**Background**

Hotels, clinics and shops still hand out invoices on carbonless multi-ply fanfold forms. A clerk prints the form, tears it off, strips the margins, parts the plies, files one and stamps the rest. An office-equipment supplier wants to sell from its catalogue an automatic invoice machine that does all of this from one print job. It expects to sell 300 a year.

**Goals**

- Take fanfold forms 241 mm wide and 140 mm long, of up to five plies, with sprocket margins that hold the plies together. Every ply must be marked. Trimmed plies are 215 mm wide.
- Deliver a five-ply invoice of 12 printed lines within 20 s.
- Keep the seller's ply inside: 600 copies, 12 N.
- Put the company seal, up to 45 mm across, on all the other plies.
- Deliver those plies to a tray that carries 20 N.
- Last 500,000 invoices at about 200 a day.
- Let a clerk clear a paper jam without tools.

**Constraints**

- It stands on a counter, within 800 mm deep, 500 mm wide and 650 mm high when shut. The clerk and the form stack are in front. The rear can be reached, and 350 mm is free on each side of the machine.
- Mass: 40 kg at most, for two people to lift.
- Supply 220 V, 800 W at most, through an IEC 60320 C14 inlet. Data by USB type B.
- Opening any door, lid or drawer that the clerk uses must stop the moving parts behind it. Electrical safety to IEC 62368-1.
- Dry office air with paper dust.
- Parts and assembly should cost no more than €2,000 a machine.

**Design reasoning**

**What the form demands**

1. **Five plies set the loads.** The form is up to 0.5 mm thick. Taking paper's shear strength as 40 MPa, a rolling knife needs about 0.5 × 40 × 0.5² = 5 N along each cut. The forces are small, so holding, parting and guarding the paper decide the design.

2. **Buy the printer whole.** Marking five carbonless plies takes impact. A 24-pin flatbed printer brings its tractors, head and supply. Developing my own for 300 machines a year would strain the €2,000.

**Folding a metre of paper into 800 mm**

3. **A C-shaped path.** From print head to exit nip the paper runs 1,024 mm. Laid straight, that alone exceeds the depth. So the form leaves the printer rearward, climbs the back and returns along a deck above. The printed face then looks down, which puts the seal under the deck.

4. **Nips closer than the form is long.** They stand 65 to 109 mm apart, so a 140 mm form is always held. The first is 228 mm behind the head: a form is printed to its end before any nip can tug at it.

5. **The printer comes out sideways.** Forms and tray occupy the front. Two ball slides give 260 mm of travel, inside the free 350 mm. With about 7.5 kg drawn out, the tipping moment about the left feet is 7.5 × 111 = 830 kg·mm, against 30.5 × 160 = 4,900 holding the machine down.

**Cutting, trimming and parting**

6. **A disc on a fixed blade.** A guillotine at 3° would need 0.5² × 40 / (2 × 0.052) = 96 N and a moving beam as wide as the form. A 22 mm disc needs a carriage on two rods. Its 24 mm lead screw asks 25 × 24 / 2π = 95 N·mm for 25 N, or 0.19 N·m at half efficiency. The motor holds 0.39 N·m at standstill. Travel is 270 mm, so the rim clears the form by 3.5 mm at each end.

7. **Margins off before parting.** Two pairs of ring knives stand 215 mm apart just behind the first nip. Fixed centres of 20 mm under 22 mm rims give 2 mm of overlap. The strips fall into a bin.

8. **A retard roller parts the plies.** Suction cups would need a pump and hoses. Here a driven roller takes the lowest ply while a torque-limited roller holds back the rest. Nip force is two springs of 4.4 N plus 1.7 N of weight, less 70 / 36 = 1.9 N from the arms: about 9 N. Two plies drag each other with about 0.5 × 9 = 4.5 N. The limiter resists with 70 / 10 = 7 N, and rubber grips with about 1.2 × 9 = 11 N. The order 4.5 < 7 < 11 parts two plies. With five in the nip each layer drags alike, so what frees the lowest alone has still to be worked out.

9. **Ten fins divert the seller's ply** into a store below, ahead of the seal. A solenoid lifts them.

10. **The seal rolls.** Stopping four plies for a flat stamp would add some 4 s. A drum with its die at 32 mm radius turns once a sheet, 201 mm, at paper speed. An oiled felt feeds the die.

**Drives**

11. **Five steppers, no encoders.** Sensors see the paper and the home positions. The 16:24 belts give 0.39 × 1.5 = 0.58 N·m at standstill; the seal's 16:40 gives 0.97.
   - Riser: two slits at 11 mm radius take 0.11 N·m, the feed clutch 0.10, and nip drag perhaps 0.06.
   - Separator: 7 N of limiter and 5 N of drag take 0.12 N·m.
   - Deck: nip drag only.
   - Seal: 10 N of die pressure with a friction of 0.3 at 32 mm takes 0.10 N·m.

   Rollers turn at 1,700°/s, which is 297 mm/s. Their motors then run at 425 rpm, the cutter's at 750, and give less than at standstill: the maker's torque curves must show enough. The 8 mm shafts bend 0.1 to 0.2 mm under their springs. The driven ones run in ball bearings shielded against paper dust, the idlers in acetal blocks.

**Frame and hands**

12. **Two aluminium side plates, 294 mm apart, carry the paper path from printer to tray.** Their laser-cut pattern places nearly all the fixed bearings and guide slots. Steel of equal gauge costs less and is three times as stiff, but the frame would weigh 11 kg instead of 4, and the machine 45. The stiffness can be spared:
   - Side plates: their arms reach 324 mm forward and are 151 mm deep. With half of that section taken as cut away, 150 N at the tip bends the pair by 150 × 324³ / (3 × 70,000 × 574,000) = 0.04 mm.
   - Base: with the drawer out, the front slide's first screw puts 37 × 263 / 160 = 61 N on the front wall, 30 mm ahead of a foot. A strip of floor 60 mm wide gives way by 61 × 30³ / (3 × 70,000 × 40) = 0.2 mm.

13. **Jams open by hand.** Behind the rear door, the riser's outer wall folds out 70°. Under the lid, the deck's upper wall lifts 105°. A hatch opens the cutter, but only with the printer drawn out. Two friction stays hold the riser wall: 2 × 51 N × 2 faces × 0.25 × 0.07 m = 3.6 N·m, against 2.7 at most from its weight.

14. **Four switches in series** on lid, rear door, store and drawer break the motors' 24 V. The lid is 416 mm long and ends 1 mm short of the seal cover; at 294 mm it would leave the top open for 123 mm, some 40 mm above a turning idler. In aluminium it asks 0.71 × 9.81 × 0.21 = 1.5 N·m of its hinges, which hold 3; steel would ask 4.3.

15. **The seal cover isn't the clerk's to open.** It has no switch, so two socket screws hold it where hand knobs would let anyone in, and it comes off only with the mains plug drawn. Its windows lie some 70 mm above the exit nip, so a clear pane shuts them. A 7 mm hole in the pane keeps fingers out, but lets a spout down to the felt's oiler while the machine is switched off. An oil can with a spout 5 mm thick and 100 mm long goes in the box.

**Making 300 a year**

- Covers, tray, store and drawer: DC01 steel, 1 to 2 mm, laser-cut and bent. Inside radii equal the gauge, and pressed-in nuts replace threads in sheet. No case moulds are needed.
- Frame, lid, guards, bin and rear door: 5052 aluminium, worked the same way. Paper guides: bare 1 mm stainless steel, tabbed into slots.
- Shafts: turned from ground 8 mm 303 bar. Cross bars: sawn 6061.
- Cutter carriage, crank and seal drum: machined 6061. Blade, disc and ring knives: hardened, ground O1.
- Moulded: 41 EPDM tyres, 22 acetal bearing blocks and 10 fins a machine, so their small tools earn their keep. The ABS printer hood has a tapering round nose that can't be folded; its mould is the hardest to justify.
- Bought: printer, motors, solenoid, belts, pulleys, bearings, slides, hinges, supply, sensors, switches, seal die and clear pane.

**Wiring**

Apart from the printer's sheathed lead, mains stays in the screwed-shut left bay, behind an aluminium plate that carries the 24 V supply and controller. Leads cross the side plates in grommets. The printer's leads roll in a loop between two clips, so the drawer never pulls them. Eight of the sheet pieces are earthed through studs on bare pads. The right cover is one of them, wired to the base, as its screws alone would bear on paint.

**Assembly and service**

1. Fit tyres and knives to shafts; build the two jam doors, cutter and seal.
2. Nest guides, shafts and bars, and close the side plates on them.
3. Add bearings and retaining rings from outside, then springs, doors and belts.
4. Add electrics plate, right wall and store; screw the mechanism to the base.
5. Fit drawer and printer, covers, bin, rear door, lid and tray.

Most roller shafts draw out sideways, leaving worn tyres or knives behind, with the frame whole.

**Check against the brief**

- Forms, parting and marking: to be tested with five plies. The two slits ask about 10 N, as much as the feed clutch passes; the driven knives must supply part of it.
- 20 s: to be tested. Estimate: printing 6, feeding to the cutter 1.5, cutting 0.9, rising 1.3, parting 4.5, delivery 1.1; about 15 s.
- 600 copies: met. 600 × 0.1 = 60 mm, under 94 mm walls. Their 12 N: met, hung from two 10 mm square bars. With 16 N of box, even one bar alone would bear 28 N × 294 mm / (4 × 117 mm³) = 18 MPa; 6061-T6 yields at some 240.
- Seal: met for size, 45 mm; print quality to be tested.
- Tray, 20 N: met. At a front corner it puts nearly 80 N on one upper hook. The side plate's flange there bears 80 N × 12 mm / 11 mm³ = 87 MPa, under half of what 5052 yields at.
- 500,000 invoices: to be tested, above all blade and disc. The separator's rubber must part 2.5 million plies; how often to change it is to be worked out.
- Jams without tools: met on riser and deck. The short chute to the store and the last 105 mm before the tray have no doors of their own; to be tested. A scrap torn off before the tray is out of reach, so a way in without tools must be found.
- Size: met, 691 × 438 × 579 mm over hinges, lamps and screws. Side room: met, 265 mm for the drawer and 305 mm for the rear door swung right back.
- 40 kg: not yet shown. The groups add up to about 38 kg; a steel frame would make it 38 − 4 + 11 = 45 kg. Only 2 kg are to spare, so the first machine must be weighed, and lightened if it is over.
- Supply: met, about 230 + 60 = 290 W with the 24 V supply's losses. Inlet and USB: met, with a C14 at the rear and a type B socket on the left.
- Stopping on opening: missed. The drawer switch leaves the printer's own motors live; a relay on the switched 24 V must cut its mains as well. Its place in the left bay, its mains wiring there and how soon the printer then stands still have to be worked out.
- IEC 62368-1: to be tested. Before that, the lid's two 30 mm finger holes must go: with the lid shut, a finger through the left one can reach the first deck idler, some 70 mm away. A pull on top of the lid can take their place. The knife edges that a clerk can touch behind the rear door and the hatch need guards too.
- Dry air and paper dust: an earthed brush against static, shielded bearings; to be tested.
- €2,000: not costed, which must be done before release. The bought printer and folded sheet serve it; the aluminium frame does not.
- Also weak: the bin holds 2.6 litres, perhaps 145 five-ply forms, so it needs emptying within a day. Nothing senses a full bin: the controller must count forms and stop in time.

**Open: not yet in the model that follows**

- Printer relay, knife guards, a way without tools to scraps before the tray, lid with a pull instead of finger holes: no release without them.

design.py (build123d, millimetres) builds the pieces and their assembly, and ends with product, the parts list, where each made piece names the folder of its shop programs. Its other words: bodies: what moves as one, the first standing still; joins: how the copies of a body hold; joints: a tree, each at 0 in the pose drawn; stops: copies that meet at the end of a range; loops: pins that close a linkage; couples: gears, screws, belts and cables; springs: their two ends; cables: drawn only; order: each copy with the way it comes from, and how far; show: about six seconds of the product at work; along: threaded on before the wire is fixed; carries: the load of its use; yearly: how many are made in a year; spec: the ratings, loads, sizes and flows of such a product; drives: what moves each axis; tools: tool points with their payload. Part 1 of 6:

FILE: design.py
"""Automated billing printer robot: prints, cuts, parts, seals and delivers multi-ply invoices.

x runs from the rear to the tray, y from the vented left cover to the right, z up from the floor.
The large sheet pieces and the printer share the machine's origin; repeated pieces lie about their own axis.
"""

import math
from functools import cache

from build123d import *


# Sheet gauges; an inside bend radius is one thickness unless it is given
FRAME_T, PANEL_T, COVER_T, THIN_T = 2, 1.5, 1.2, 1
M3, M4 = 3, 4
M3_CLEAR, M4_CLEAR = 3.4, 4.5
CLINCH = {M3: (4.2, 6.3, 1.5), M4: (5.4, 7.9, 2)}  # self-clinching nuts: hole, body and height; no sheet is tapped
RELIEF = 1.5  # slit between a flange and the sheet beside it
SEAM = 0.4  # open corner between two flanges

# Cabinet
DEPTH, WIDTH, TOP = 498, 427, 564
COLUMN, BAND, STEP, BAND_FRONT, POST_FRONT = 174.5, 415, 486, 479, 457
LEFT_HEM, RIGHT_HEM = 37, 28  # lower edges of the side covers
VENT_D, VENT_PITCH, VENT_COUNT, VENT_MIDDLE = 10, 25, (5, 12), (87.5, 340)
ACCESS_HOLES = [(204, 531), (228, 483)]
COVER_TAB = (330, 545)  # second fixing of the left cover
USB_AT, USB_SIZE = (163, 117), (11.5, 12.5)  # set back from the bend
DISPLAY_AT, DISPLAY_WINDOW, DISPLAY_PITCH = (362, 535.5), (68, 24), (76, 31)
LAMP_Z, LAMP_PITCH, LAMP_HOLE = 498, 35, 16.3
LID_Z, LID_DEPTH, LID_INSET, FINGER_D, FINGER_HOLES = 565, 416, 2, 30, [(218, 110), (218, 365)]
HINGE_YS, HINGE_AXIS, HINGE_PITCH, HINGE_REACH, HINGE_T, HINGE_BARREL, LID_OPEN = (136, 306), (-3.2, 560), 30, 15, 2, 10, 105
DOORWAY, DOORWAY_TOP, DOOR_SEAM, REAR_OPEN = (62, 383), 516, 0.5, 180  # the rear door, over the bin and the riser
BUTT_ZS, BUTT_S, BUTT_T, BUTT_PITCH = (100, 400), 40, 5.5, 25  # its two hinges
DOOR_EAR_Y, DOOR_EAR_W = 45, 22  # level with them, two ears lap the steel rear cover, each with a magnet that keeps the door shut on its switch
CAP_REAR, CAP_TOP, CAP_HEM, CAP_HALF = 417, 577, 528, 153  # the seal cover
CAP_WINDOWS = [((458, 216.5), (52, 33)), ((458, 286), (28, 46))]
CAP_PANE, SPOUT_HOLE = ((427, 489), (195, 314)), 7  # shuts both windows
CAP_SCREW_X, CAP_SCREW_HALF = 452, 139
TRAY_FRONT, TRAY_HALF, TRAY_FLOOR, TRAY_TOP, TRAY_BACK = 679, 146.5, 410.5, 531, 492
TRAY_SLOTS, TRAY_SLOT_PITCH, TRAY_HOOK_HALF, TRAY_HOOK_ZS = 7, 9, 160, (435, 480)
HOOK_D, HOOK_L, HOOK_HEAD, HOOK_DROP = 5, 2, 8, 8  # the tray hangs on the shoulders of four stepped screws

# Base and frame
FOOT_H = 10
FLOOR = FOOT_H + FRAME_T
BASE_REAR, BASE_FRONT, BASE_LEFT, BASE_SKIRT, BASE_WALL, BASE_WALL_END = 2, 451, 15.5, 30, 79, 374
BASE_TAB_XS, BASE_TAB_W, BASE_TAB_TIP, BASE_TAB_HOLES = (82.5, 363), 37, 6, [(-10, 46), (10, 46)]
MID, SPAN = 221, 294  # middle of the paper channel, and its width between the side plates
LEFT, RIGHT = MID - SPAN / 2, MID + SPAN / 2
GAP = 30  # room for belts outside each side plate
ELECTRICS_Y, WALL_Y = LEFT - 2 * FRAME_T - GAP, RIGHT + FRAME_T + GAP
PLATE_REAR, PLATE_TOP, ARM = 4, 562, 411
LEFT_POSTS = [(14, 45), (160, 45), (14, 548), (124, 476)]
RIGHT_POSTS = [(14, 60), (160, 130), (14, 548), (216, 425), (426, 548)]
HARNESS_AT, HARNESS_D, MAINS_AT, MAINS_D = (110, 305), 40, (80, 42), 25
# Holes for the leads that can't run inside the paper's loop: place and side
LOOMS, LOOM_D = {"exit": ((424, 531), -1), "entry": ((135, 130), 1), "cutter": ((112, 238), 1), "lid": ((31, 538), 1)}, 12
# Floors shut both belt bays from below; the left one rises behind the band's front, and ends in a lip under the exit pulley
LEFT_FLOOR_TABS, RIGHT_FLOOR_XS, FLOOR_SCREW_ZS = [(203, 42), (375, 50), (462, 20)], (225, 330), (BAND + 12, BAND - 9)
FLOOR_KNEE, FLOOR_LIP = (BAND_FRONT - 2, STEP - 10), (22, 30)
BELT_WINDOW, BELT_SHIELD_XS, BELT_SHIELD_Z, BELT_SHIELD_SCREW_Z = ((454, 477), (46, 65)), (451, 478), 557, 546  # a bright shield lies under the window in the left cover's top

# Paper path: in at the bottom, up the rear bay, forward along the deck, which the form crosses face down
ROLLER_D, ROLLER_W, ROLLER_HALF, SHAFT_D, JOURNAL_D = 20, 20, 48, 8, 6
ROLLER_R = ROLLER_D / 2
SHORT, RISE, LONG = 84, 99, 105  # shaft centres for belts of 240, 270 and 282
TURN = SHORT * math.cos(math.radians(45))
ENTRY_X, ENTRY_Z, BEND_X = 184, 169, 100  # a form is printed to its end before it meets the first nip
RISER_X = BEND_X - TURN - ROLLER_R
RISER_Z = ENTRY_Z + ROLLER_R + TURN
DECK_Z = RISER_Z + 2 * RISE + TURN + ROLLER_R
PICK_X = 165
# Each nip: x and z on the paper, and the angle from its driven roller toward its idler. None lies ahead of the cutter, so the cut web is free to go back
NIPS = [(BEND_X, ENTRY_Z, 270), *[(RISER_X, RISER_Z + k * RISE, 180) for k in range(3)],
        (BEND_X, DECK_Z, 90), *[(PICK_X + k * LONG, DECK_Z, 90) for k in range(4)]]
FEED, LAST_RISING, PICK, FIRST_DECK, EXIT = 0, 4, 5, 6, 8
SLIT, LOWER_SLIT, SEAL = range(len(NIPS), len(NIPS) + 3)  # the other shafts that run in ball bearings
BEND_AT, BEND_R = (BEND_X, RISER_Z), TURN + ROLLER_R  # the first bend
SLIT_TURN, KNIFE_CENTRES = 27.7, 20  # the knives stand so far into it, for belts of 129 and 195, on fixed centres; the feed nip ahead of them pushes the form through
DOOR_TURN = 55  # from here on the bend's outer wall is the riser door's
ROLLER_HALVES = [{PICK: ROLLER_W / 2, EXIT: 28}.get(k, ROLLER_HALF) for k in range(len(NIPS))]  # the exit tyres run beside the wet seal
CHANNEL, GUIDE_PLAY, TAB_SLOT, FORM_T = 3, 0.2, 1.5, 0.5  # a form of five plies is under 0.5 thick
SLIDER, SLIDER_WING, SPRING_D, SPRING_WIRE, SPRING_FITTED, SPRING_FREE, SPRING_COILS = 10, 1.5, 5, 0.5, 10, 14.5, 7
BEARING_D, BEARING_W, BEARING_FLANGE, BEARING_SEAT = 13, 5, 1.1, 12.99  # F686ZZ, pressed in
END_PLAY, SLIDER_PLAY, SLIDER_ROOM = 0.25, 0.35, 0.4
NIP_TAKE_UP, TOP_LIFT = 0.6, 1  # how far an idler can follow a worn tyre, and how far it can be lifted
SHOULDER = SPAN / 2 - BEARING_FLANGE - END_PLAY  # against a flange on the inner face
# A shaft with tyres or knives has its bearings or sliders put in from outside, and an E-ring beyond each, so that it draws out through the side plate
E_RING_GROOVE, E_RING_D, E_RING_T, E_RING_SLOT, E_RING_GAP = 5, 11, 0.7, 0.75, 4.1  # DIN 6799
BEARING_OUT, SLIDER_OUT = SPAN / 2 + FRAME_T + BEARING_FLANGE, SPAN / 2 + FRAME_T + SLIDER_PLAY
BEARING_GROOVE, SLIDER_GROOVE, FREE_SHOULDER = BEARING_OUT + END_PLAY, SLIDER_OUT + SLIDER_WING + 0.1, BEARING_OUT - BEARING_W - 0.5
IDLER_INSET = SLIDER_WING + 2 * SLIDER_PLAY
LONG_END, SHORT_END, FLAT_L, FLAT_DEPTH = SPAN / 2 + 26, SPAN / 2 + 6.5, 10, 0.5
PULLEY_OUT, BELT_W, BELT_PITCH = 5, 9, 3  # HTD 3M
MOTOR_TEETH, ROLLER_TEETH, SEAL_TEETH = 16, 24, 40
MOTOR_S, MOTOR_L, MOTOR_PITCH, MOTOR_PILOT, MOTOR_SHAFT = 42.3, 48, 31, 22, 24  # NEMA 17
MOTOR_CENTRES, SEAL_CENTRES, MOTOR_SLOT = 74.9, 92.3, 3  # for belts of 210 and 270; the motors slide to tension them
KNIFE_D, KNIFE_HALF, KNIFE_L, KNIFE_SCREW, COLLAR_D, COLLAR_L = 22, 107.5, 11, 7, 14, 6
INVOICE, INVOICE_X = (140, 2 * KNIFE_HALF, 0.1), 360
TIE, TIE_HOLES, SENSOR_OFFSET, SENSOR_H = 10, (-122, -48, 48, 122), 12, 9
SENSOR_BACK = CHANNEL / 2 + THIN_T + 2 + SENSOR_H + TIE / 2  # tie bar's axis from the paper
FACE, SHEET = CHANNEL / 2, CHANNEL / 2 + THIN_T / 2  # a guide's paper face and its middle, from the paper
STORE_ANGLE, CHUTE_HALF, CHUTE_RUN, CHUTE_FALL = 232, 15, 22, (36, 294)  # two rollers in line under the deck's first one pull the kept ply into the store
SERVICE_D, SERVICE_DROP, SERVICE_PITCH, SERVICE_REACH = 23, 2.5, 13, 25  # the separator's shaft draws out, with its tyres, through a hole behind a screwed bearing plate

# Jam doors: the riser's outer wall folds out at the rear and the deck's upper wall lifts, each with its idlers
DOOR_SPAN, PIVOT_D, PIVOT_L, PIVOT_HOLE = 283, 6, 6, 6.3
RISER_PIVOT, RISER_BACK, RISER_OPEN, RISER_CATCH_Z, RISER_HANDLE, RISER_SWEEP = (44, 156), 1.5, 70, 405, (10, 478), 70
# Its stays: a sleeve on each cheek's tail runs in a curved slot of the side plate, between sprung nylon washers. They hold 3.5 N m, and the door's weight asks 2.7 at most
STAY_R, STAY_ANGLE, STAY_L, STAY_SLOT, STAY_WASHER_T, STAY_CAP_T = 70, 250, 16, 6.5, 1.6, 0.8
STAY_PAD_T = (SPAN - DOOR_SPAN) / 2 - FRAME_T
DEFLECTOR_CORNER, DEFLECTOR_R, DEFLECTOR_TIP, DEFLECTOR_FOOT, DEFLECTOR_FINGER = (24, 184.5), 18, 59, 146, (110, 126)  # turns the margins down to the bin
DECK_PIVOT, DECK_BACK, DECK_OPEN, DECK_END = (72, 524), 11, 105, 391
KEEPER_T = 3
RETARD_REACH, RETARD_ARM, RETARD_POST_L, RETARD_ARM_ENDS = 36, (12, 6), 12, (-42, 9)  # the retard axle swings on two arms, which take its limiter's torque and the paper's drag

# Cross cutter
CUT_X, CUT_TRAVEL, DISC_D, DISC_L, DISC_OVERLAP = 144, 270, 22, 4.8, 1
BLADE_W, BLADE_T, BLADE_L, BLADE_HOLES = 20, 3, 290, (-120, -40, 40, 120)
BLADE_TOP = ENTRY_Z - FACE - 1  # a step down from the entry guide, so that the web can't stub on it
DISC_Z = BLADE_TOP - DISC_OVERLAP + DISC_D / 2
DISC_SLOT_W, DISC_SLOT_H = 6, 14  # in both side plates: the disc's edge runs free while the buffers stop the carriage
BEAM_W, BEAM_H, BEAM_PITCH = 20, 10, 10
BEAM_AT = (CUT_X + 12, BLADE_TOP - BLADE_T - BEAM_H / 2)
SCREW_Z, ROD_HALF, SCREW_LEAD, SCREW_L = 204, 18, 24, 326  # the screw lies between the rods, in their plane
CARRIAGE_W, CARRIAGE_H, CARRIAGE_L, CARRIAGE_NOSE, BUSH_D, BUSH_L = 52, 28, 45, 9, 10, 8
NUT_CIRCLE, NUT_SINK, DISC_PIN_L, DISC_FLOAT, THRUST_T = 16, 6, 10, 1.5, 1
LEG_FACE, LEG_T = DISC_FLOAT - DISC_PIN_L, 9.5
END_POSTS, END_RISE = [(122, 228), (164, 228), (164, 179)], 25  # the carriage parks through the left plate, against an end plate
END_Y = LEFT - FRAME_T - END_RISE
SHIELD_FACE, SHIELD_FOOT, SHIELD_TOP, SHIELD_REAR, SHIELD_SCREWS = 177, 173, 253.5, 37, [(188, 182.5), (188, 208.5)]  # the cutter's hood
HATCH_YS, HATCH_FOOT, HATCH_TOP, HATCH_HINGE_Z, HATCH_PULL, HATCH_PULL_ZS = (140, 340), 175, 238, 207, 235, (206, 234)  # its pull ends just behind the printer, so that it opens only with the drawer out
CUTTER_Y = MID - CUT_TRAVEL / 2  # parked at the left

# Diverter and seal
FLAP_AT, FLAP_FLAT = (228, DECK_Z - 9.5), 3.2
FINS, FIN_PITCH, FIN_T, FIN_R, FIN_TIP, FIN_HUB, FIN_PLAY = 10, 29.1, 2, 7.5, (-37, 6), 12, 0.1
FIN_YS = [(k - (FINS - 1) / 2) * FIN_PITCH for k in range(FINS)]
CRANK_R, CRANK_T, CRANK_HUB, CRANK_TAIL, CRANK_ANGLE, CRANK_OUT, STROKE = 16, 6, 14, 18, 11, SPAN / 2 + 20.5, 6.2
POST_FLATS = 7
CRANK_STOP = (FLAP_AT[0] - 13, FLAP_AT[1] - (CRANK_HUB + POST_FLATS) / 2)  # a post under the crank's tail
SOLENOID_AT, SOLENOID_PITCH, SOLENOID_AXIS = (FLAP_AT[0] + CRANK_R, FLAP_AT[1] - 69), 20, 13
PIN_Z = FLAP_AT[1] + STROKE / 2
DIE_D, DIE_R, DRUM_D, DRUM_W, DRUM_FLAT, DRUM_HUB, DIE_EAR = 45, 32, 58, 66, 18, 10, 28
PAD_D, PAD_T, PAD_SEAT = 37, 12, 11.5  # the felt holds 10 ml, and the die presses on it
RING_D, RING_CORD, GROOVE_W, GROOVE_DEPTH = 41.5, 1.5, 2, 1.2  # an O-ring under the die and a ball oiler shut the oil in
OILER_AT, OILER_D, OILER_L, OILER_SEAT = (14, -21.5), 6, 6, 10
DIE_BITE = 0.5  # the die lifts the backing roller by this
SEAL_AT, SEAL_Y = (442, DECK_Z - DIE_R), 286  # under the deck, where the printed face is
FLAG_D, FLAG_EYE, FLAG_OUT = 44, 16, SPAN / 2 + 17
GUARD_X, GUARD_Z, GUARD_TOPS = (396, 492), 421, (501, 490)

# Store box, printer drawer and rod guide
STORE_X, STORE_LEFT, STORE_Z, STORE_END_TOP, RAIL_Z, RAIL_INSET = (176.5, 361.5), 47, 289, 384, 400, 7
STORE_NOTCH, STORE_NOTCH_H, STORE_PULL = (243, 331), 23, (232, 272)
STORE_HOLES, STORE_SLIT_ZS = (231, 303, 333), (372, 375)
STORE_LAP, STORE_PLAY, STORE_CUT_BACK, STOP_HEAD = 13.2, 0.7, 365.5, 5.5  # the end walls are spot-welded in; the right one runs under the rails, against tipping, and meets two stop screws
MAGNET_AT, MAGNET_D, MAGNET_T, STORE_MAGNET_T, MAGNET_RISE = (269, 340), 16, 4.5, 5, 10  # keeps the store shut
STORE_END = WALL_Y - MAGNET_RISE - STORE_MAGNET_T - COVER_T  # inner face of its right wall
SLIDE_H, SLIDE_T, SLIDE_L, SLIDE_TRAVEL, SLIDE_Y, SLIDE_Z = 45, 12.7, 350, 260, 17, 55.5
SLIDE_HOLES, REAR_RAIL_HOLES = (33, 193, 323), (97, 193, 323)
RAIL_HOLES = sorted({*SLIDE_HOLES, *REAR_RAIL_HOLES})
DRAWER_REAR, DRAWER_FRONT, DRAWER_TOP, DRAWER_END = 213, BASE_FRONT - FRAME_T - SLIDE_T, 79.5, 385
BRACKET_X, ARM_HALF, ROD_D, BRACKET_SLOT_HALF, BRACKET_SLOT_Z = 439, 145, 6, 79, 96
GUIDE_RODS = [(456, 117), (524, 95), (581.5, 62)]
BIN_HALF, BIN_REAR, BIN_FRONT, BIN_TOP = 125, 1, 141, 90
BAY_X, BAY_ZS = 170, (20, 164)  # the wall between the bin's bay and the printer's
CORD_YS, CORD_RISE, CORD_BRACKET_W = (180, 310), 8.5, 28  # where the printer's leads are clamped, on the frame and on the drawer

# Printer, bought whole
PRINTER_Y, PRINTER_REAR, PRINTER_FRONT, PRINTER_BOTTOM, PRINTER_SPLIT, CASE_T = (22, 392), 202, 434, 87, 118, 3
PRINTER_MOUTH, PRINTER_FEET = (70, 358), (320, 215)
PLATEN_AT, PLATEN_D, TRACTOR_AT, TRACTOR_D, FEED_MOTOR_AT = (328, 150), 35, (376, 154.5), 26, (366, 115)
TRACTOR_ROD = (TRACTOR_AT[0] + 19, TRACTOR_AT[1])
CHASSIS_YS, HEAD_ROD, HEAD_RAIL, HEAD_TRAVEL = (52, 372), (362, 200), (349, 236), 210
HEAD_BELT_X, HEAD_BELT_Z, HEAD_PULLEY_YS, HEAD_PULLEY_D = 376, 222, (72, 352), 12
HOOD_AT, HOOD_TILT, HOOD_SIZE, HOOD_T, HOOD_SCREW_HALF, HOOD_SCREW_VS = (406.3, 221), 7.2, (272, 76), 3, 126, (26, -2)

# Electrics
SUPPLY_AT, SUPPLY_PITCH, BOARD_AT, BOARD_SIZE, BOARD_PITCH, BOARD_T, BOARD_RISE, BOARD_HOLE = (82, 172), (50, 150), (90, 405), (130, 130), (120, 120), 1.6, 8, 3.2
INLET_AT, FAN_AT, FAN_PITCH, FAN_D = (30, 512), (100, 365), 50, 57
DRAWER_SWITCH_AT, STORE_SWITCH_AT, REAR_SWITCH_AT, SWITCH_TAB = (300, 60), (300, 325), (55.5, 180), 14
INLET_T, FAN_T, SWITCH_H, REAR_FLANGE_TOP = 3, 25, 15, 438
# The controller's plugs: the edge that each looks out of (its angle), and its place along that edge
PLUGS = {**{name: (270, 22 * k - 44) for k, name in enumerate(("rising", "separator", "deck", "seal", "cutter"))},
         **{name: (180, 11 * k - 27) for k, name in enumerate(("entry", "riser", "pick", "ply", "store", "home", "end", "drawer"))},
         "exit": (90, -30), "flag": (90, -16), "solenoid": (90, 0), "lamps": (90, 16), "display": (90, 34), "supply": (0, -12), "lid": (0, -28), "usb": (0, 25)}

WAYS = {"+X": (1, 0, 0), "-X": (-1, 0, 0), "+Y": (0, 1, 0), "-Y": (0, -1, 0), "+Z": (0, 0, 1), "-Z": (0, 0, -1)}
SIDES = (-1, 1)
LOW = (Align.CENTER, Align.CENTER, Align.MIN)
HIGH = (Align.CENTER, Align.CENTER, Align.MAX)
CUT = Mode.SUBTRACT


def at(point, way, x_way=None):
    """The place at point whose z axis looks along way."""
    way, x_way = WAYS.get(way, way), WAYS.get(x_way, x_way)
    return Plane(point, x_way or ((0, 1, 0) if abs(way[0]) == 1 else (1, 0, 0)), way).location


def polar(origin, distance, angle):
    return origin[0] + distance * math.cos(math.radians(angle)), origin[1] + distance * math.sin(math.radians(angle))


def grid(middle, pitch):
    return [(middle[0] + i * pitch[0] / 2, middle[1] + j * pitch[1] / 2) for i in SIDES for j in SIDES]


def across(xz, y=MID, side=1):
    """A place on a shaft that runs across the machine, looking to that side."""
    return at((xz[0], y, xz[1]), (0, side, 0))


def outside(xz, side, out=FRAME_T):
    """A place beyond the inner face of the left (-1) or right (1) side plate, looking outward."""
    return across(xz, MID + side * (SPAN / 2 + out), side)


def on_cheek(xz, side):
    """A place on the outer face of a jam door's cheek, looking outward."""
    return across(xz, MID + side * (DOOR_SPAN / 2 + FRAME_T), side)


def heading(angle):
    """The direction at that angle in the side view."""
    return math.cos(math.radians(angle)), 0, math.sin(math.radians(angle))


DRIVEN = [polar(nip, -ROLLER_R, nip[2]) for nip in NIPS]
SLITTER = (*polar(BEND_AT, BEND_R, 270 - SLIT_TURN), 270 - SLIT_TURN)
KNIFE_AXES = [polar(SLITTER, s * KNIFE_CENTRES / 2, SLITTER[2]) for s in SIDES]
AXES = DRIVEN + KNIFE_AXES + [SEAL_AT]
RINGED = [k for k in range(len(AXES)) if k not in (PICK, SEAL)]  # the shafts with E-rings beyond their bearings
IDLE_NIPS = [k for k in range(len(NIPS)) if k != PICK]
BACKING = (SEAL_AT[0], DECK_Z - DIE_BITE, 90)
STORE_NIPS = [(*polar(DRIVEN[FIRST_DECK], k * ROLLER_R, STORE_ANGLE), STORE_ANGLE) for k in (1, 3)]  # the first turns the store roller, the second takes the ply
IDLERS_AT = [(polar(nip, ROLLER_R, nip[2]), nip[2]) for nip in [NIPS[k] for k in IDLE_NIPS] + STORE_NIPS + [BACKING]]
STORE_ROLLER, STORE_IDLER, BACKING_ROLLER = range(len(IDLE_NIPS), len(IDLERS_AT))
CARRIERS = ["frame", *["riser door"] * 3, *["deck door"] * 3, *["frame"] * 4]  # what each idler rides in
FRAME_IDLERS = [k for k, carrier in enumerate(CARRIERS) if carrier == "frame"]
UNSPRUNG = (LAST_RISING, STORE_ROLLER)
RETARD_AT = polar(NIPS[PICK], ROLLER_R, 90)
RETARD_PIVOT, STAY_AT = polar(RETARD_AT, RETARD_REACH, 180), polar(RISER_PIVOT, STAY_R, STAY_ANGLE)
ONE_ENDED = {FEED: 1, EXIT: -1}  # roller shafts with a pulley on that side only
TWO_ENDED = [k for k in range(len(NIPS)) if k not in (*ONE_ENDED, PICK)]
TYRES = [(xz, MID + s * ROLLER_HALVES[k]) for k, xz in [*enumerate(DRIVEN), *zip(IDLE_NIPS + [FIRST_DECK] * 2, [xz for xz, _ in IDLERS_AT])] for s in SIDES]
TYRES += [(IDLERS_AT[BACKING_ROLLER][0], SEAL_Y + k * ROLLER_W) for k in (-1, 0, 1)]
LINKS = [(FEED, SLIT, 1), (SLIT, 1, -1), (1, 2, 1), (2, 3, -1), (3, 4, 1), (6, 7, 1), (7, 8, -1)]  # belts: two shafts and the side
MOTOR_LINKS = [(LAST_RISING, 270), (PICK, 255), (FIRST_DECK, 314)]  # the roller, and the angle from it to its motor
SEAL_MOTOR_ANGLE = 200
MOTORS = [(polar(DRIVEN[k], MOTOR_CENTRES, angle), -1) for k, angle in MOTOR_LINKS] + [(polar(SEAL_AT, SEAL_CENTRES, SEAL_MOTOR_ANGLE), 1)]
MOTOR_ANGLES = [angle for _, angle in MOTOR_LINKS] + [SEAL_MOTOR_ANGLE]
PULLEYS = [(k, side) for a, b, side in LINKS for k in (a, b)] + [(k, -1) for k, _ in MOTOR_LINKS]
BEARINGS = [(xz, side) for xz in AXES for side in SIDES]
SERVICE_BEARING = (DRIVEN[PICK], 1)
KNIVES = [(xz, side, side * way) for xz, way in zip(KNIFE_AXES, (1, -1)) for side in SIDES]  # the upper ones, outboard, press the margins down
RAILS = [(STORE_X[0] + RAIL_INSET, RAIL_Z), (STORE_X[1] - RAIL_INSET, RAIL_Z)]
CHUTE_FEED = STORE_ANGLE + 90
CHUTE_FACES = [polar(STORE_NIPS[1], s * FACE, STORE_ANGLE) for s in SIDES]  # the upper and the lower wall, at the nip
CHUTE_KNEE = polar(CHUTE_FACES[0], CHUTE_RUN, CHUTE_FEED)
STORE_EYE = (*polar(polar(CHUTE_KNEE, 17, CHUTE_FALL[1]), FACE, CHUTE_FALL[1] - 90), CHUTE_FALL[1] - 90)
# After the cutter, in the riser, before the separator, between it and the diverter, before the seal, and on the way into the store
PAPER_EYES = [(119, ENTRY_Z, 90), (RISER_X, 288, 180), (133, DECK_Z, 90), (182, DECK_Z, 90), (408, DECK_Z, 270), STORE_EYE]
EXIT_TIE, STORE_TIES, CUTTER_TIE, LID_TIE, CATCH_TIE, HEAD_TIE, GUARD_TIE = 4, (6, 7), *range(8, 13)
LID_TIE_Z, DECK_EDGE = LID_Z - SWITCH_H - TIE / 2, polar(DECK_PIVOT, DECK_BACK, DECK_OPEN + 90)  # a point on the open deck door's back edge
LID_TIE_X = DECK_EDGE[0] + (LID_TIE_Z + TIE / 2 - DECK_EDGE[1]) / math.tan(math.radians(DECK_OPEN)) - TIE / 2
# Tie bars: axis, and the angle toward which their sensors look. The open deck door lies on the one that carries the lid's switch
TIES = [(polar(eye, -SENSOR_BACK, eye[2]), eye[2]) for eye in PAPER_EYES] + [(RAILS[0], 270), (RAILS[1], 270), ((CUT_X, SCREW_Z + CARRIAGE_H / 2 + 17), 270)]
TIES += [((LID_TIE_X, LID_TIE_Z), 90), ((RISER_X + 9, RISER_CATCH_Z), 180), ((TIE / 2, 533), 180), ((SEAL_AT[0], GUARD_Z + THIN_T + TIE / 2), 270)]
CATCHES = [(TIES[CATCH_TIE][0], 180), (TIES[EXIT_TIE][0], 90)]  # the bar that each jam door shuts on, and the way that it opens
CATCH_BARS = [(polar(xz, TIE + KEEPER_T + MAGNET_T, angle), angle) for xz, angle in CATCHES]
DOOR_BARS = [(RISER_PIVOT, 0), (DECK_PIVOT, 0), *CATCH_BARS, (RISER_HANDLE, 0)]  # those of the riser door and the deck door by turns
EYE_Y = MID + TIE_HOLES[2] + SENSOR_OFFSET


def on_tie(tie, hole, way=1):
    """The seat on a tie bar's face at that hole; a sensor's body lies toward way along the bar."""
    xz, angle = TIES[tie]
    x, z = polar(xz, TIE / 2, angle)
    return at((x, MID + TIE_HOLES[hole], z), heading(angle), (0, way, 0))


SENSOR_TIES = [(k, 2, 1) for k in range(len(PAPER_EYES))] + [(CUTTER_TIE, 0, -1), (CUTTER_TIE, 3, 1)]
SENSORS = [on_tie(*seat) for seat in SENSOR_TIES] + [at((SEAL_AT[0] + FLAG_EYE, LEFT - FRAME_T, SEAL_AT[1] - SENSOR_OFFSET), "-Y", "+Z")]
LID_SWITCH, DRAWER_SWITCH, STORE_SWITCH, REAR_SWITCH = range(4)
SWITCHES = [on_tie(LID_TIE, 2), *[across(xz, WALL_Y, -1) for xz in (DRAWER_SWITCH_AT, STORE_SWITCH_AT)], at((SWITCH_H, *REAR_SWITCH_AT), "-X", "+Y")]
KEEPERS = [at((x, MID + TIE_HOLES[hole], z), heading(angle), "+Y") for xz, angle in CATCHES for x, z in [polar(xz, TIE / 2, angle)] for hole in (0, 3)]
DOOR_MAGNETS = [keeper * at((0, 0, KEEPER_T + MAGNET_T), "-Z") for keeper in KEEPERS]
STORE_STOPS = [on_tie(tie, 1) for tie in STORE_TIES]
STORE_TRAVEL = STORE_END - (MID + TIE_HOLES[1] + STOP_HEAD / 2)
BUTTS = [at((-COVER_T, DOORWAY[1], z), "-X", "-Y") for z in BUTT_ZS]
HATCH_HINGE = at((SHIELD_FACE, HATCH_YS[1], HATCH_HINGE_Z), "+X", "-Y")
HATCH_TIP = (HATCH_PULL - SHIELD_FACE - BUTT_T, HATCH_YS[1] - HATCH_YS[0])
HATCH_OPEN = math.degrees(math.atan2(HATCH_TIP[1], HATCH_TIP[0]) + math.asin((WALL_Y - HATCH_YS[1]) / math.hypot(*HATCH_TIP)))  # its pull meets the right wall
HOOD_PLACE = at((HOOD_AT[0], MID, HOOD_AT[1]), heading(HOOD_TILT), "+Y")
INLET_PLACE = at((-COVER_T, *INLET_AT), "-X", "-Y")
MAGNET_PLACE = across(MAGNET_AT, WALL_Y, -1)
DOOR_EAR_X = -COVER_T - STORE_MAGNET_T  # the rear door has magnets like the store's
REAR_MAGNETS = [at((DOOR_EAR_X, DOOR_EAR_Y, z), "+X") for z in BUTT_ZS]
DRUM_PLACE = across(SEAL_AT, SEAL_Y)  # parked with the die down and the oiler up
CARRIAGE_PLACE = at((CUT_X, CUTTER_Y, SCREW_Z), "-Y")
CRANK_PLACE = at((FLAP_AT[0], MID - CRANK_OUT, FLAP_AT[1]), "-Y")
SLIDES = [at((DRAWER_REAR - SLIDE_T, SLIDE_Y, SLIDE_Z), "+X", "-Y"), at((BASE_FRONT - FRAME_T, SLIDE_Y, SLIDE_Z), "-X", "-Y")]
FEET = [at((x, y, FOOT_H), "-Z") for x in (45, 225, 420) for y in (58, 382)]

# Screws, each at the face under its head
FOOTINGS = {name: [at((x, y, FOOT_H), "-Z") for x in xs for y in ys] for name, xs, ys in (
    ("Left plate", (16, 46, 150), [LEFT + 11]), ("Right plate", (16, 46, 150), [RIGHT - 11]), ("Right wall", (30, 230, 400), [WALL_Y + 12]), ("Slide bracket", [187], (90, 364)))}
BASE_SCREWS = [screw for screws in FOOTINGS.values() for screw in screws]
BASE_TABS = [Pos(x, BASE_TAB_TIP, FOOT_H - FRAME_T) for x in BASE_TAB_XS]
TAB_SCREWS = [tab * at((x, y, 0), "-Z") for tab in BASE_TABS for x, y in BASE_TAB_HOLES]
TIE_SCREWS = [outside(xz, side) for side in SIDES for xz in [tie[0] for tie in TIES] + [(BEAM_AT[0] + s * BEAM_PITCH / 2, BEAM_AT[1]) for s in SIDES]]
POSTS = [outside(xz, -1) for xz in LEFT_POSTS] + [outside(xz, 1) for xz in RIGHT_POSTS]
POST_SCREWS = [post * Pos(Z=GAP + FRAME_T) for post in POSTS]
STOP_POST = outside(CRANK_STOP, -1)
MOTOR_SCREWS = [outside(xz, side) for middle, side in MOTORS for xz in grid(middle, (MOTOR_PITCH, MOTOR_PITCH))] + [across(xz, RIGHT, -1) for xz in grid((CUT_X, SCREW_Z), (MOTOR_PITCH, MOTOR_PITCH))]
SOLENOID_SCREWS = [across((SOLENOID_AT[0], SOLENOID_AT[1] + s * SOLENOID_PITCH / 2), LEFT) for s in SIDES]
SENSOR_SCREWS = [seat * Pos(Z=2) for seat in SENSORS + SWITCHES]
REAR_SCREWS = [at((-COVER_T, y, z), "-X") for y in (24, 413) for z in (70, 250, 420)]
HEAD_SCREWS = [on_tie(HEAD_TIE, hole) * Pos(Z=COVER_T) for hole in range(4)]
BUTT_SCREWS = [butt * Pos(i * BUTT_PITCH / 2, j * BUTT_PITCH / 2, BUTT_T) for i in SIDES for butt in BUTTS for j in SIDES]  # the cover's, then the door's
HATCH_SCREWS = [HATCH_HINGE * Pos(x, y, BUTT_T) for x, y in grid((0, 0), (BUTT_PITCH, BUTT_PITCH))]  # the hood's, then the hatch's
LEFT_FLOOR_SCREWS = [outside((x, FLOOR_SCREW_ZS[0]), -1, FRAME_T + PANEL_T) for x, _ in LEFT_FLOOR_TABS]
RIGHT_FLOOR_SCREWS = [across((x, FLOOR_SCREW_ZS[1]), WALL_Y + FRAME_T) for x in RIGHT_FLOOR_XS]
BELT_SHIELD_SCREWS = [outside((x, BELT_SHIELD_SCREW_Z), -1, FRAME_T + THIN_T) for x in BELT_SHIELD_XS]
GUARD_SCREWS = [on_tie(GUARD_TIE, hole) * Pos(Z=THIN_T) for hole in (0, 3)]
SHIELD_SEATS = [outside(xz, side) for side in SIDES for xz in SHIELD_SCREWS]
END_SEATS = [outside(xz, -1) for xz in END_POSTS]
END_SCREWS = [seat * Pos(Z=END_RISE + FRAME_T) for seat in END_SEATS]
SERVICE_SCREWS = [outside((PICK_X + s * SERVICE_PITCH / 2, DRIVEN[PICK][1] - SERVICE_REACH), 1, 2 * FRAME_T) for s in SIDES]
BAR_SEATS = [on_cheek(xz, side) for xz, _ in DOOR_BARS for side in SIDES]
STAYS, RETARD_POSTS = [on_cheek(STAY_AT, side) for side in SIDES], [on_cheek(RETARD_PIVOT, side) * Rot(X=180) for side in SIDES]
PIVOTS, DOOR_SCREWS = BAR_SEATS[:4], BAR_SEATS[4:]
PIVOT_SCREWS = [pivot * Pos(Z=PIVOT_L) for pivot in PIVOTS]
COVER_SCREWS = [across(ACCESS_HOLES[0], LEFT - FRAME_T - COVER_T, -1), across(COVER_TAB, LEFT), at((435, 412, TOP), "+Z"), *[at((x, WIDTH, 36), "+Y") for x in (80, 380)]]
TRAY_SCREWS = [at((DEPTH, MID + s * TRAY_HOOK_HALF, z), "+X") for s in SIDES for z in TRAY_HOOK_ZS]
CAP_SCREWS = [at((CAP_SCREW_X, MID + s * CAP_SCREW_HALF, CAP_TOP), "+Z") for s in SIDES]
HINGE_SCREWS = [at((HINGE_AXIS[0], y + s * HINGE_PITCH / 2, HINGE_AXIS[1] - HINGE_REACH), "-X") for y in HINGE_YS for s in SIDES]
LID_STUDS = [at((HINGE_AXIS[0] + HINGE_REACH, y + s * HINGE_PITCH / 2, LID_Z + PANEL_T), "-Z") for y in HINGE_YS for s in SIDES]
INLET_SCREWS = [at((-COVER_T - INLET_T, INLET_AT[0] + s * 20, INLET_AT[1]), "-X") for s in SIDES]
FAN_SCREWS = [across(xz, ELECTRICS_Y + FRAME_T + FAN_T) for xz in grid(FAN_AT, (FAN_PITCH, FAN_PITCH))]
SUPPLY_SCREWS = [across(xz, ELECTRICS_Y + FRAME_T) for xz in grid(SUPPLY_AT, SUPPLY_PITCH)]
HUB_SCREWS = [across((USB_AT[0] - 6, USB_AT[1] + s * 14), ELECTRICS_Y + FRAME_T) for s in SIDES]
CORD_CLIPS = [at((DRAWER_REAR - SLIDE_T - FRAME_T, CORD_YS[0], 24), "-X", "-Z"), Pos(197, CORD_YS[1], DRAWER_TOP + CORD_RISE + PANEL_T)]
CORD_SCREWS = [at((234, CORD_YS[1] + s * CORD_BRACKET_W / 4, DRAWER_TOP - PANEL_T), "-Z") for s in SIDES]
BOARD_HOLES = grid((0, 0), BOARD_PITCH) + [(BOARD_PITCH[0] / 2, 0)]  # the fifth stands by the screw terminals
BOARD_POSTS = [across((BOARD_AT[0] + u, BOARD_AT[1] + v), ELECTRICS_Y, -1) for u, v in BOARD_HOLES]
DISPLAY_POSTS = [across(xz, 0) for xz in grid(DISPLAY_AT, DISPLAY_PITCH)]
LAMPS = [across((DISPLAY_AT[0] + k * LAMP_PITCH, LAMP_Z), 0, -1) for k in (-1, 0, 1)]
RAIL_SCREWS = [slide * at((-x, 0, -FRAME_T), "-Z") for slide, xs in zip(SLIDES, (REAR_RAIL_HOLES, SLIDE_HOLES)) for x in xs]
RUNNER_SCREWS = [slide * Pos(-x, 0, SLIDE_T + PANEL_T) for slide in SLIDES for x in SLIDE_HOLES]
FRONT_STUDS = [across((x, 64), BASE_LEFT) for x in (240, 380)]
PRINTER_SCREWS = [at((x, y, DRAWER_TOP - PANEL_T), "-Z") for x, y in grid(PRINTER_FEET, (130, 270))]
BRACKET_SCREWS = [at((422, MID + k * 120, DRAWER_TOP - PANEL_T), "-Z") for k in (-1, 0, 1)]
ARM_SCREWS = [at((BRACKET_X + FRAME_T, MID + s * half, 101), "+X") for s in SIDES for half in (95, 128)]
ROD_SCREWS = [across(xz, MID + s * ARM_HALF, s) for s in SIDES for xz in GUIDE_RODS]
HOOD_SCREWS = [HOOD_PLACE * Pos(s * HOOD_SCREW_HALF, v, HOOD_T) for s in SIDES for v in HOOD_SCREW_VS]
LIP_X, BRUSH_Z = 494.5, DECK_Z + 11
BRUSH_SCREWS = [at((LIP_X + 2, MID + y, BRUSH_Z), "+X") for y in (-134, -85, 0, 85, 134)]


def behind(screws, grip):
    """The places of nuts on these screws, that far under their heads."""
    return [screw * at((0, 0, -grip), "-Z") for screw in screws]


# The self-clinching nuts of each sheet
NUTS = {
    M3: {
        "Left plate": behind(TRAY_SCREWS[:2], FRAME_T) + behind([SENSORS[-1], SWITCHES[REAR_SWITCH]], FRAME_T) + behind(BELT_SHIELD_SCREWS, FRAME_T + THIN_T),
        "Right plate": behind(TRAY_SCREWS[2:], FRAME_T) + behind(SERVICE_SCREWS, 2 * FRAME_T),
        "Electrics plate": behind(BOARD_POSTS, FRAME_T),
        "Right wall": behind([SWITCHES[DRAWER_SWITCH], SWITCHES[STORE_SWITCH], MAGNET_PLACE], FRAME_T),
        "Guide bracket": behind(ARM_SCREWS, 2 * FRAME_T),
        "Rear cover": [at((0, screw.position.Y, screw.position.Z), "+X") for screw in HINGE_SCREWS + INLET_SCREWS],
        "Rear door": behind(REAR_MAGNETS, COVER_T),
    },
    M4: {
        "Base": behind(FEET, FRAME_T) + behind(TAB_SCREWS, 2 * FRAME_T) + behind(COVER_SCREWS[3:], COVER_T + FRAME_T),
        "Left plate": behind(FOOTINGS["Left plate"], 2 * FRAME_T) + behind(POSTS[:len(LEFT_POSTS)] + [STOP_POST] + END_SEATS, FRAME_T) + behind([CAP_SCREWS[0], COVER_SCREWS[0]], COVER_T + FRAME_T)
        + behind(LEFT_FLOOR_SCREWS, FRAME_T + PANEL_T),
        "Right plate": behind(FOOTINGS["Right plate"], 2 * FRAME_T) + behind(POSTS[len(LEFT_POSTS):], FRAME_T) + behind(CAP_SCREWS[1:], COVER_T + FRAME_T),
        "Electrics plate": behind(REAR_SCREWS[:3], 2 * COVER_T + FRAME_T) + behind(FAN_SCREWS, FAN_T + FRAME_T),
        "Right wall": behind(FOOTINGS["Right wall"], 2 * FRAME_T) + behind(REAR_SCREWS[3:], 2 * COVER_T + FRAME_T) + behind(COVER_SCREWS[2:3], COVER_T + FRAME_T),
        "Slide bracket": behind(FOOTINGS["Slide bracket"], 2 * FRAME_T) + behind(CORD_CLIPS[:1], FRAME_T),
        "Cord bracket": behind(CORD_CLIPS[1:], PANEL_T) + behind(CORD_SCREWS, 2 * PANEL_T),
        "Cutter hood": behind(SHIELD_SEATS, FRAME_T + PANEL_T) + behind(HATCH_SCREWS[:2], BUTT_T + PANEL_T),
        "Cutter hatch": behind(HATCH_SCREWS[2:], BUTT_T + PANEL_T),
        "Right belt floor": behind(RIGHT_FLOOR_SCREWS, FRAME_T + THIN_T),
        "Rear cover": behind(BUTT_SCREWS[:4], BUTT_T + COVER_T),
        "Rear door": behind(BUTT_SCREWS[4:], BUTT_T + COVER_T),
        "Guide bracket": behind(BRACKET_SCREWS, PANEL_T + FRAME_T),
        "Left cover": behind(COVER_SCREWS[1:2], FRAME_T + COVER_T),
    },
}
# Earth points: sheet, seat and gauge. Every wire has a flush stud and a nut of its own, on a pad that is masked from the paint;
# the electrics plate is the bar that joins them
BUS = {"inlet": (58, 510), "to rear cover": (74, 510), "to left plate": (150, 300), "to printer": (36, 50),
       **{name: (106 + 14 * k, 50) for k, name in enumerate(("to supply", "to left cover", "to base", "to drawer"))}}
EARTHS = {
    **{name: ("Electrics plate", at((x, ELECTRICS_Y, z), "-Y", "+Z"), FRAME_T) for name, (x, z) in BUS.items()},
    "left plate": ("Left plate", across((156, 270), LEFT), FRAME_T), "to lid": ("Left plate", at((31, LEFT, 550), "+Y", "+Z"), FRAME_T), "to brush": ("Left plate", at((460, LEFT, 546), "+Y", "+Z"), FRAME_T),
    "rear cover": ("Rear cover", at((0, 24, 476), "+X", "+Z"), COVER_T), "left cover": ("Left cover", Pos(150, 8, LEFT_HEM + COVER_T), COVER_T), "base": ("Base", Pos(135, 57, FLOOR), FRAME_T),
    "drawer": ("Drawer", at((230, 255, DRAWER_TOP), "+Z", "-Y"), PANEL_T), "lid": ("Lid", at((12, 96, LID_Z), "-Z", "-X"), PANEL_T),
    "to right cover": ("Base", at((416, 409, FLOOR), "+Z", "-X"), FRAME_T), "right cover": ("Right cover", at((430, WIDTH - COVER_T, 130), "-Y", "+Z"), COVER_T),
}


def rounded(points, closed):
    """The edges of a polyline; a third number rounds that corner."""
    spots, ends = [Vector(p[0], p[1]) for p in points], []
    for k, point in enumerate(points):
        here = spots[k]
        if len(point) < 3 or not point[2]:
            ends.append((here,))
            continue
        back, on = (spots[k - 1] - here).normalized(), (spots[(k + 1) % len(spots)] - here).normalized()
        half = math.radians(back.get_angle(on)) / 2
        reach = point[2] / math.tan(half)
        ends.append((here + back * reach, here + (back + on).normalized() * (point[2] / math.sin(half) - point[2]), here + on * reach))
    edges = []
    for k, end in enumerate(ends):
        if len(end) == 3:
            edges.append(Edge.make_three_point_arc(*end))
        if (closed or k + 1 < len(ends)) and (ends[(k + 1) % len(ends)][0] - end[-1]).length > 1e-6:
            edges.append(Edge.make_line(end[-1], ends[(k + 1) % len(ends)][0]))
    return edges


def outline(*points):
    """A face from its corners."""
    area = sum(a[0] * b[1] - a[1] * b[0] for a, b in zip(points, points[1:] + points[:1]))
    return Face(Wire(rounded(points if area > 0 else points[::-1], True)))


def side_plane(y):
    return Plane.XZ.offset(-y)


def prism(axis, face, start, end):
    """A face drawn in (y, z), (x, z) or (x, y), run along X, Y or Z from start to end."""
    plane = {"X": Plane.YZ.offset(start), "Y": side_plane(start), "Z": Plane.XY.offset(start)}[axis]
    return Solid.extrude(plane * face, Vector(WAYS["+" + axis]) * (end - start))


def block(xs, ys, zs):
    return Solid.make_box(*(abs(b - a) for a, b in (xs, ys, zs)), Plane((min(xs), min(ys), min(zs))))


def strip(path, t):
    """The section of a sheet bent along path, its thickness to the left (to the right if t is negative); a third number is that bend's inside radius."""
    spots = [Vector(p[0], p[1]) for p in path]
    normals = [Vector(0, 0, 1).cross((b - a).normalized()) for a, b in zip(spots, spots[1:])]
    near, far = [path[0][:2]], [tuple(spots[0] + normals[0] * t)[:2]]
    for point, spot, a, b in zip(path[1:], spots[1:], normals, normals[1:]):
        inner, outer_face = point[2] if len(point) > 2 else abs(t), a.cross(b).Z * t > 0
        moved = spot + (a + b) * (t / (1 + a.dot(b)))
        near.append((spot.X, spot.Y, inner + abs(t) * outer_face))
        far.append((moved.X, moved.Y, inner + abs(t) * (not outer_face)))
    return outline(*near, path[-1][:2], tuple(spots[-1] + normals[-1] * t)[:2], *far[::-1])


def bent(axis, path, t, start, end):
    """A flange or profile of sheet whose bends run along that axis."""
    return prism(axis, strip(path, t), start, end)


def holes(places, d, depth=6):
    """Drills along the places' axes, from just above each to that depth under it."""
    return [Solid.make_cylinder(d / 2, depth + 0.1, Plane.XY.offset(-depth)).moved(place) for place in places]


def press_holes(sheet):
    """The holes for a sheet's self-clinching nuts and its earth studs."""
    drills = [drill for d in NUTS for drill in holes(NUTS[d].get(sheet, []), CLINCH[d][0], FRAME_T + 1)]
    return drills + holes([seat for own, seat, _ in EARTHS.values() if own == sheet], M4, FRAME_T + 1)


def turned(*profile):
    """A solid of revolution about z, from corners (radius, z)."""
    return Solid.revolve(Plane.XZ * outline(*profile), 360, Axis.Z)


def rod(place, d, start, end):
    """A cylinder along a place's axis."""
    return Solid.make_cylinder(d / 2, end - start, Plane.XY.offset(start)).moved(place)


# ---------------------------------------------------------------- frame


def make_base():
    t, bend, right = FRAME_T, 2 * FRAME_T, WIDTH - COVER_T
    with BuildPart() as base:
        with BuildSketch(Plane.XY.offset(FOOT_H)):
            add(outline((BASE_REAR, BASE_LEFT + bend), (BASE_FRONT - bend, BASE_LEFT + bend), (BASE_FRONT - bend, WALL_Y + t), (412, right - bend), (BASE_REAR, right - bend)))
            with Locations(PRINTER_FEET):  # the printer's screws are reached through here
                RectangleRounded(150, 290, 10, mode=CUT)
            with Locations(((BIN_REAR + BIN_FRONT) / 2, MID)):  # under the bin
                RectangleRounded(100, 220, 10, mode=CUT)
        extrude(amount=t)
        add(bent("X", [(30, FOOT_H), (BASE_LEFT, FOOT_H), (BASE_LEFT, BASE_SKIRT)], -t, BASE_REAR, BASE_FRONT - bend))
        add(bent("X", [(right - 12, FOOT_H), (right, FOOT_H), (right, 44)], t, 10, 410))
        add(bent("Y", [(440, FOOT_H), (BASE_FRONT, FOOT_H), (BASE_FRONT, BASE_WALL)], t, BASE_LEFT + bend, BASE_WALL_END))
        add(block((BASE_FRONT - t, BASE_FRONT), (BASE_LEFT, 30), (FOOT_H + bend + 1, BASE_WALL)))
        for x in BASE_TAB_XS:  # windows over the hold-down tabs
            add(block((x - BASE_TAB_W / 2, x + BASE_TAB_W / 2), (0, BASE_LEFT + bend + 1), (0, 24)), mode=CUT)
        add(holes(BASE_SCREWS + RAIL_SCREWS[3:], M4_CLEAR, t + 1), mode=CUT)
        add(press_holes("Base"), mode=CUT)
        add(holes([at((BASE_FRONT, y, z), "+X") for y, z in ((51, 25), (78, 25), (99, 28), (353, 28))], M3_CLEAR), mode=CUT)
    return base.part


def make_base_tab():
    """Stands out at the left, where a kiosk's rail holds the machine down."""
    with BuildPart() as tab:
        with BuildSketch():
            RectangleRounded(BASE_TAB_W, 54, 2, align=(Align.CENTER, Align.MIN))
            with Locations(*BASE_TAB_HOLES):
                Circle(M4_CLEAR / 2, mode=CUT)
        extrude(amount=FRAME_T)
    return tab.part


def spring_slot(half, seat):
    """Corners of the room for a nip spring, with a tang for its far end."""
    far = seat + SPRING_FITTED
    return [(far, -half), (far, -1.5), (far - 2.5, -1.5), (far - 2.5, 1.5), (far, 1.5), (far, half)]

def lift_window(place, size, room, take_up, sprung):
    """The opening for a slider or axle of that size, which stops on its shoulders; its x points away from the paper."""
    w, neck, near, far = (size + room) / 2, SPRING_D / 2 + 0.7, -size / 2 - take_up, size / 2 + TOP_LIFT
    beyond = spring_slot(neck, size / 2) if sprung else [(far + 2, -neck), (far + 2, neck)]
    return Location(*place) * outline((near, -w), (far, -w), (far, -neck), *beyond, (far, neck), (far, w), (near, w))


def seats_of(carrier):
    """The windows and slots in which a cheek carries its idlers and guides."""
    slots = [Location((x, z), angle) * outline(*[(i * (length + 0.5) / 2, j * TAB_SLOT / 2) for i, j in ((-1, -1), (1, -1), (1, 1), (-1, 1))])
             for name, tabs in GUIDE_TABS.items() if TAB_CARRIERS.get(name, "frame") == carrier for x, z, angle, length in tabs]
    return [lift_window(IDLERS_AT[k], SLIDER, SLIDER_ROOM, NIP_TAKE_UP * (k != BACKING_ROLLER), k not in UNSPRUNG) for k, own in enumerate(CARRIERS) if own == carrier] + slots


def stay_track():
    """The middle of a stay's slot: it has room to spare with the door shut, and its far end stops the open door."""
    end = STAY_ANGLE + RISER_OPEN - math.degrees((STAY_SLOT - PIVOT_D) / 2 / STAY_R)
    return Edge.make_three_point_arc(*[polar(RISER_PIVOT, STAY_R, angle) for angle in (STAY_ANGLE - 1, 270, end)])


def side_plate(side, name):
    """One cheek of the paper mechanism: a column in the rear bay and an arm that carries the deck."""
    t, bend, inner = FRAME_T, 2 * FRAME_T, MID + side * SPAN / 2
    outer, front, column, tab_z = inner + side * t, DEPTH - bend, COLUMN - 0.5, CAP_TOP - COVER_T
    roof, sill, head, (switch_y, switch_z) = (285, 432), (364, 486), TIES[HEAD_TIE][0][1], REAR_SWITCH_AT
    with BuildPart() as plate:
        with BuildSketch(side_plane(max(inner, outer))):
            add(outline((PLATE_REAR, FLOOR + bend), (column, FLOOR + bend), (column, 135, 5), (200, 145, 5), (200, 215, 5), (column, 245, 5), (column, ARM, 1),
                        (front, ARM), (front, PLATE_TOP, 3), (PLATE_REAR, PLATE_TOP, 3)))
            for z in (head, *([60, 300] if side < 0 else [])):  # an ear for the rear cover's bar, and noses that the rear door shuts on
                add(outline((PLATE_REAR + 1, z - 12), (0, z - 7, 2), (0, z + 7, 2), (PLATE_REAR + 1, z + 12)))
            for (x, z), way in zip(RAILS, (1, -1)):  # hooks that carry the store's rails, stand nowhere proud of them, and keep its flanges down
                h, over = TIE / 2 - 0.5, z + TIE / 2 + THIN_T + STORE_PLAY
                add(outline((x - h * way, ARM + 1), (x - h * way, over, 1), (x + 2 * way, over), (x + 2 * way, z + h), (x - h * way, z + h), (x - h * way, z - h, 1),
                            (x + 11 * way, z - h, 2), (x + 11 * way, ARM + 1)))
            if side > 0:  # room for the flanges that shut the belts in
                for (a, b), (low, high) in ((roof, (PLATE_TOP - bend, PLATE_TOP)), (sill, (ARM, BAND + bend)), ((front - t + RELIEF, front), (STEP + 0.5, PLATE_TOP))):
                    add(outline((a - RELIEF, low), (b + RELIEF, low), (b + RELIEF, high), (a - RELIEF, high)), mode=CUT)
            with Locations(*[xz for xz, own in BEARINGS if own == side and (xz, own) != SERVICE_BEARING]):
                Circle(BEARING_SEAT / 2, mode=CUT)
            add(seats_of("frame"), mode=CUT)
            with Locations(RISER_PIVOT, DECK_PIVOT):
                Circle(PIVOT_HOLE / 2, mode=CUT)
            SlotArc(stay_track(), STAY_SLOT, mode=CUT)
            with Locations(FLAP_AT):
                Circle(4, mode=CUT)
            with Locations((CUT_X, SCREW_Z)):
                if side < 0:
                    RectangleRounded(CARRIAGE_W + 4, CARRIAGE_H + 4, 2, mode=CUT)
                else:
                    Circle(MOTOR_PILOT / 2 + 0.1, mode=CUT)
                    with GridLocations(2 * ROD_HALF, 0, 2, 1):
                        Circle(JOURNAL_D / 2, mode=CUT)
            with Locations((CUT_X, DISC_Z)):
                RectangleRounded(DISC_SLOT_W, DISC_SLOT_H, 1, mode=CUT)
            for (middle, motor_side), angle in zip(MOTORS, MOTOR_ANGLES):
                if motor_side == side:
                    with Locations(middle):
                        SlotCenterToCenter(MOTOR_SLOT, MOTOR_PILOT + 0.3, rotation=angle, mode=CUT)
                        with GridLocations(MOTOR_PITCH, MOTOR_PITCH, 2, 2):
                            SlotCenterToCenter(MOTOR_SLOT, M3_CLEAR, rotation=angle, mode=CUT)
            for middle, size in (((87, 50), (115, 46)), ((110, 364), (94, 56))):  # the upper one lets the fan's air through
                with Locations(middle):
                    RectangleRounded(*size, 6, mode=CUT)
            with Locations(HARNESS_AT):
                Circle(HARNESS_D / 2, mode=CUT)
            with Locations(*[xz for xz, own in LOOMS.values() if own == side]):
                Circle(LOOM_D / 2, mode=CUT)
            if side > 0:
                with Locations(polar(DRIVEN[PICK], SERVICE_DROP, 270)):
                    Circle(SERVICE_D / 2, mode=CUT)
            else:
                with Locations((0, switch_z)):
                    Rectangle(2 * (SWITCH_H + bend), SWITCH_TAB + 2 * RELIEF, mode=CUT)
        extrude(amount=t)
        add(bent("X", [(outer, 25), (outer, FLOOR), (inner - side * 20, FLOOR)], -side * t, PLATE_REAR, column))
        add(bent("X", [(outer, PLATE_TOP - 5), (outer, tab_z), (inner - side * 16, tab_z)], side * t, CAP_SCREW_X - 15, CAP_SCREW_X + 15))
        add(bent("Z", [(front - 5, inner), (DEPTH, inner), (DEPTH, outer + side * 23)], side * t, ARM, STEP - 1))
        if side > 0:
            add(bent("X", [(inner, PLATE_TOP - 5), (inner, PLATE_TOP), (WALL_Y - 2, PLATE_TOP)], -t, *roof))
            add(bent("X", [(inner, BAND + 5), (inner, BAND), (WALL_Y - 2, BAND)], t, *sill))
            add(bent("Z", [(front - 3, inner), (DEPTH - t, inner), (DEPTH - t, outer + 23)], t, STEP + 2, PLATE_TOP))
        else:  # a tab for the rear door's switch
            add(bent("Z", [(SWITCH_H + 10, inner), (SWITCH_H, inner), (SWITCH_H, switch_y - SWITCH_TAB / 2)], t, switch_z - SWITCH_TAB / 2, switch_z + SWITCH_TAB / 2))
        add(holes(TIE_SCREWS + SHIELD_SEATS + COVER_SCREWS[1:2], M4_CLEAR, t + 1), mode=CUT)
        add(holes(MOTOR_SCREWS[-4:] + SOLENOID_SCREWS, M3_CLEAR, t + 1), mode=CUT)
        add(press_holes(name), mode=CUT)
    return plate.part


def make_left_plate():
    return side_plate(-1, "Left plate")


def make_right_plate():
    return side_plate(1, "Right plate")


def make_bearing_plate():
    """Carries the separator's right bearing."""
    with BuildPart() as plate:
        with BuildSketch(side_plane(RIGHT + 2 * FRAME_T)), Locations(DRIVEN[PICK]):
            with Locations((0, 3 - SERVICE_REACH / 2)):
                RectangleRounded(24, SERVICE_REACH + 18, 4)
            Circle(BEARING_SEAT / 2, mode=CUT)
        extrude(amount=FRAME_T)
        add(holes(SERVICE_SCREWS, M3_CLEAR), mode=CUT)
    return plate.part


def make_electrics_plate():
    """Shuts all mains wiring into the left bay. It stands on the base, and comes off its four posts with supply and board, which opens the left belts."""
    t, bend, y = FRAME_T, 2 * FRAME_T, ELECTRICS_Y
    with BuildPart() as plate:
        add(block((COVER_T + bend, COLUMN - bend), (y, y + t), (FLOOR + bend, PLATE_TOP)))
        add(bent("X", [(y + t, 25), (y + t, FLOOR), (21, FLOOR)], -t, 8, COLUMN - bend))
        add(bent("Z", [(15, y + t), (COVER_T, y + t), (COVER_T, 14)], t, 45, REAR_FLANGE_TOP))
        add(bent("Z", [(160, y), (COLUMN, y), (COLUMN, LEFT - 3)], t, 171, ARM - 3))
        with BuildSketch(side_plane(y)):
            with Locations(FAN_AT):  # the fan draws the vents' air over the drivers
                Circle(FAN_D / 2)
            with Locations((0, INLET_AT[1])):
                RectangleRounded(86, 53, 2)
        extrude(amount=-t, mode=CUT)
        add(holes([across(HARNESS_AT, y, -1)], HARNESS_D) + holes([across(MAINS_AT, y, -1)], MAINS_D), mode=CUT)
        add(holes(POST_SCREWS + SUPPLY_SCREWS, M4_CLEAR) + holes(HUB_SCREWS, M3_CLEAR), mode=CUT)
        add(press_holes("Electrics plate"), mode=CUT)
    return plate.part
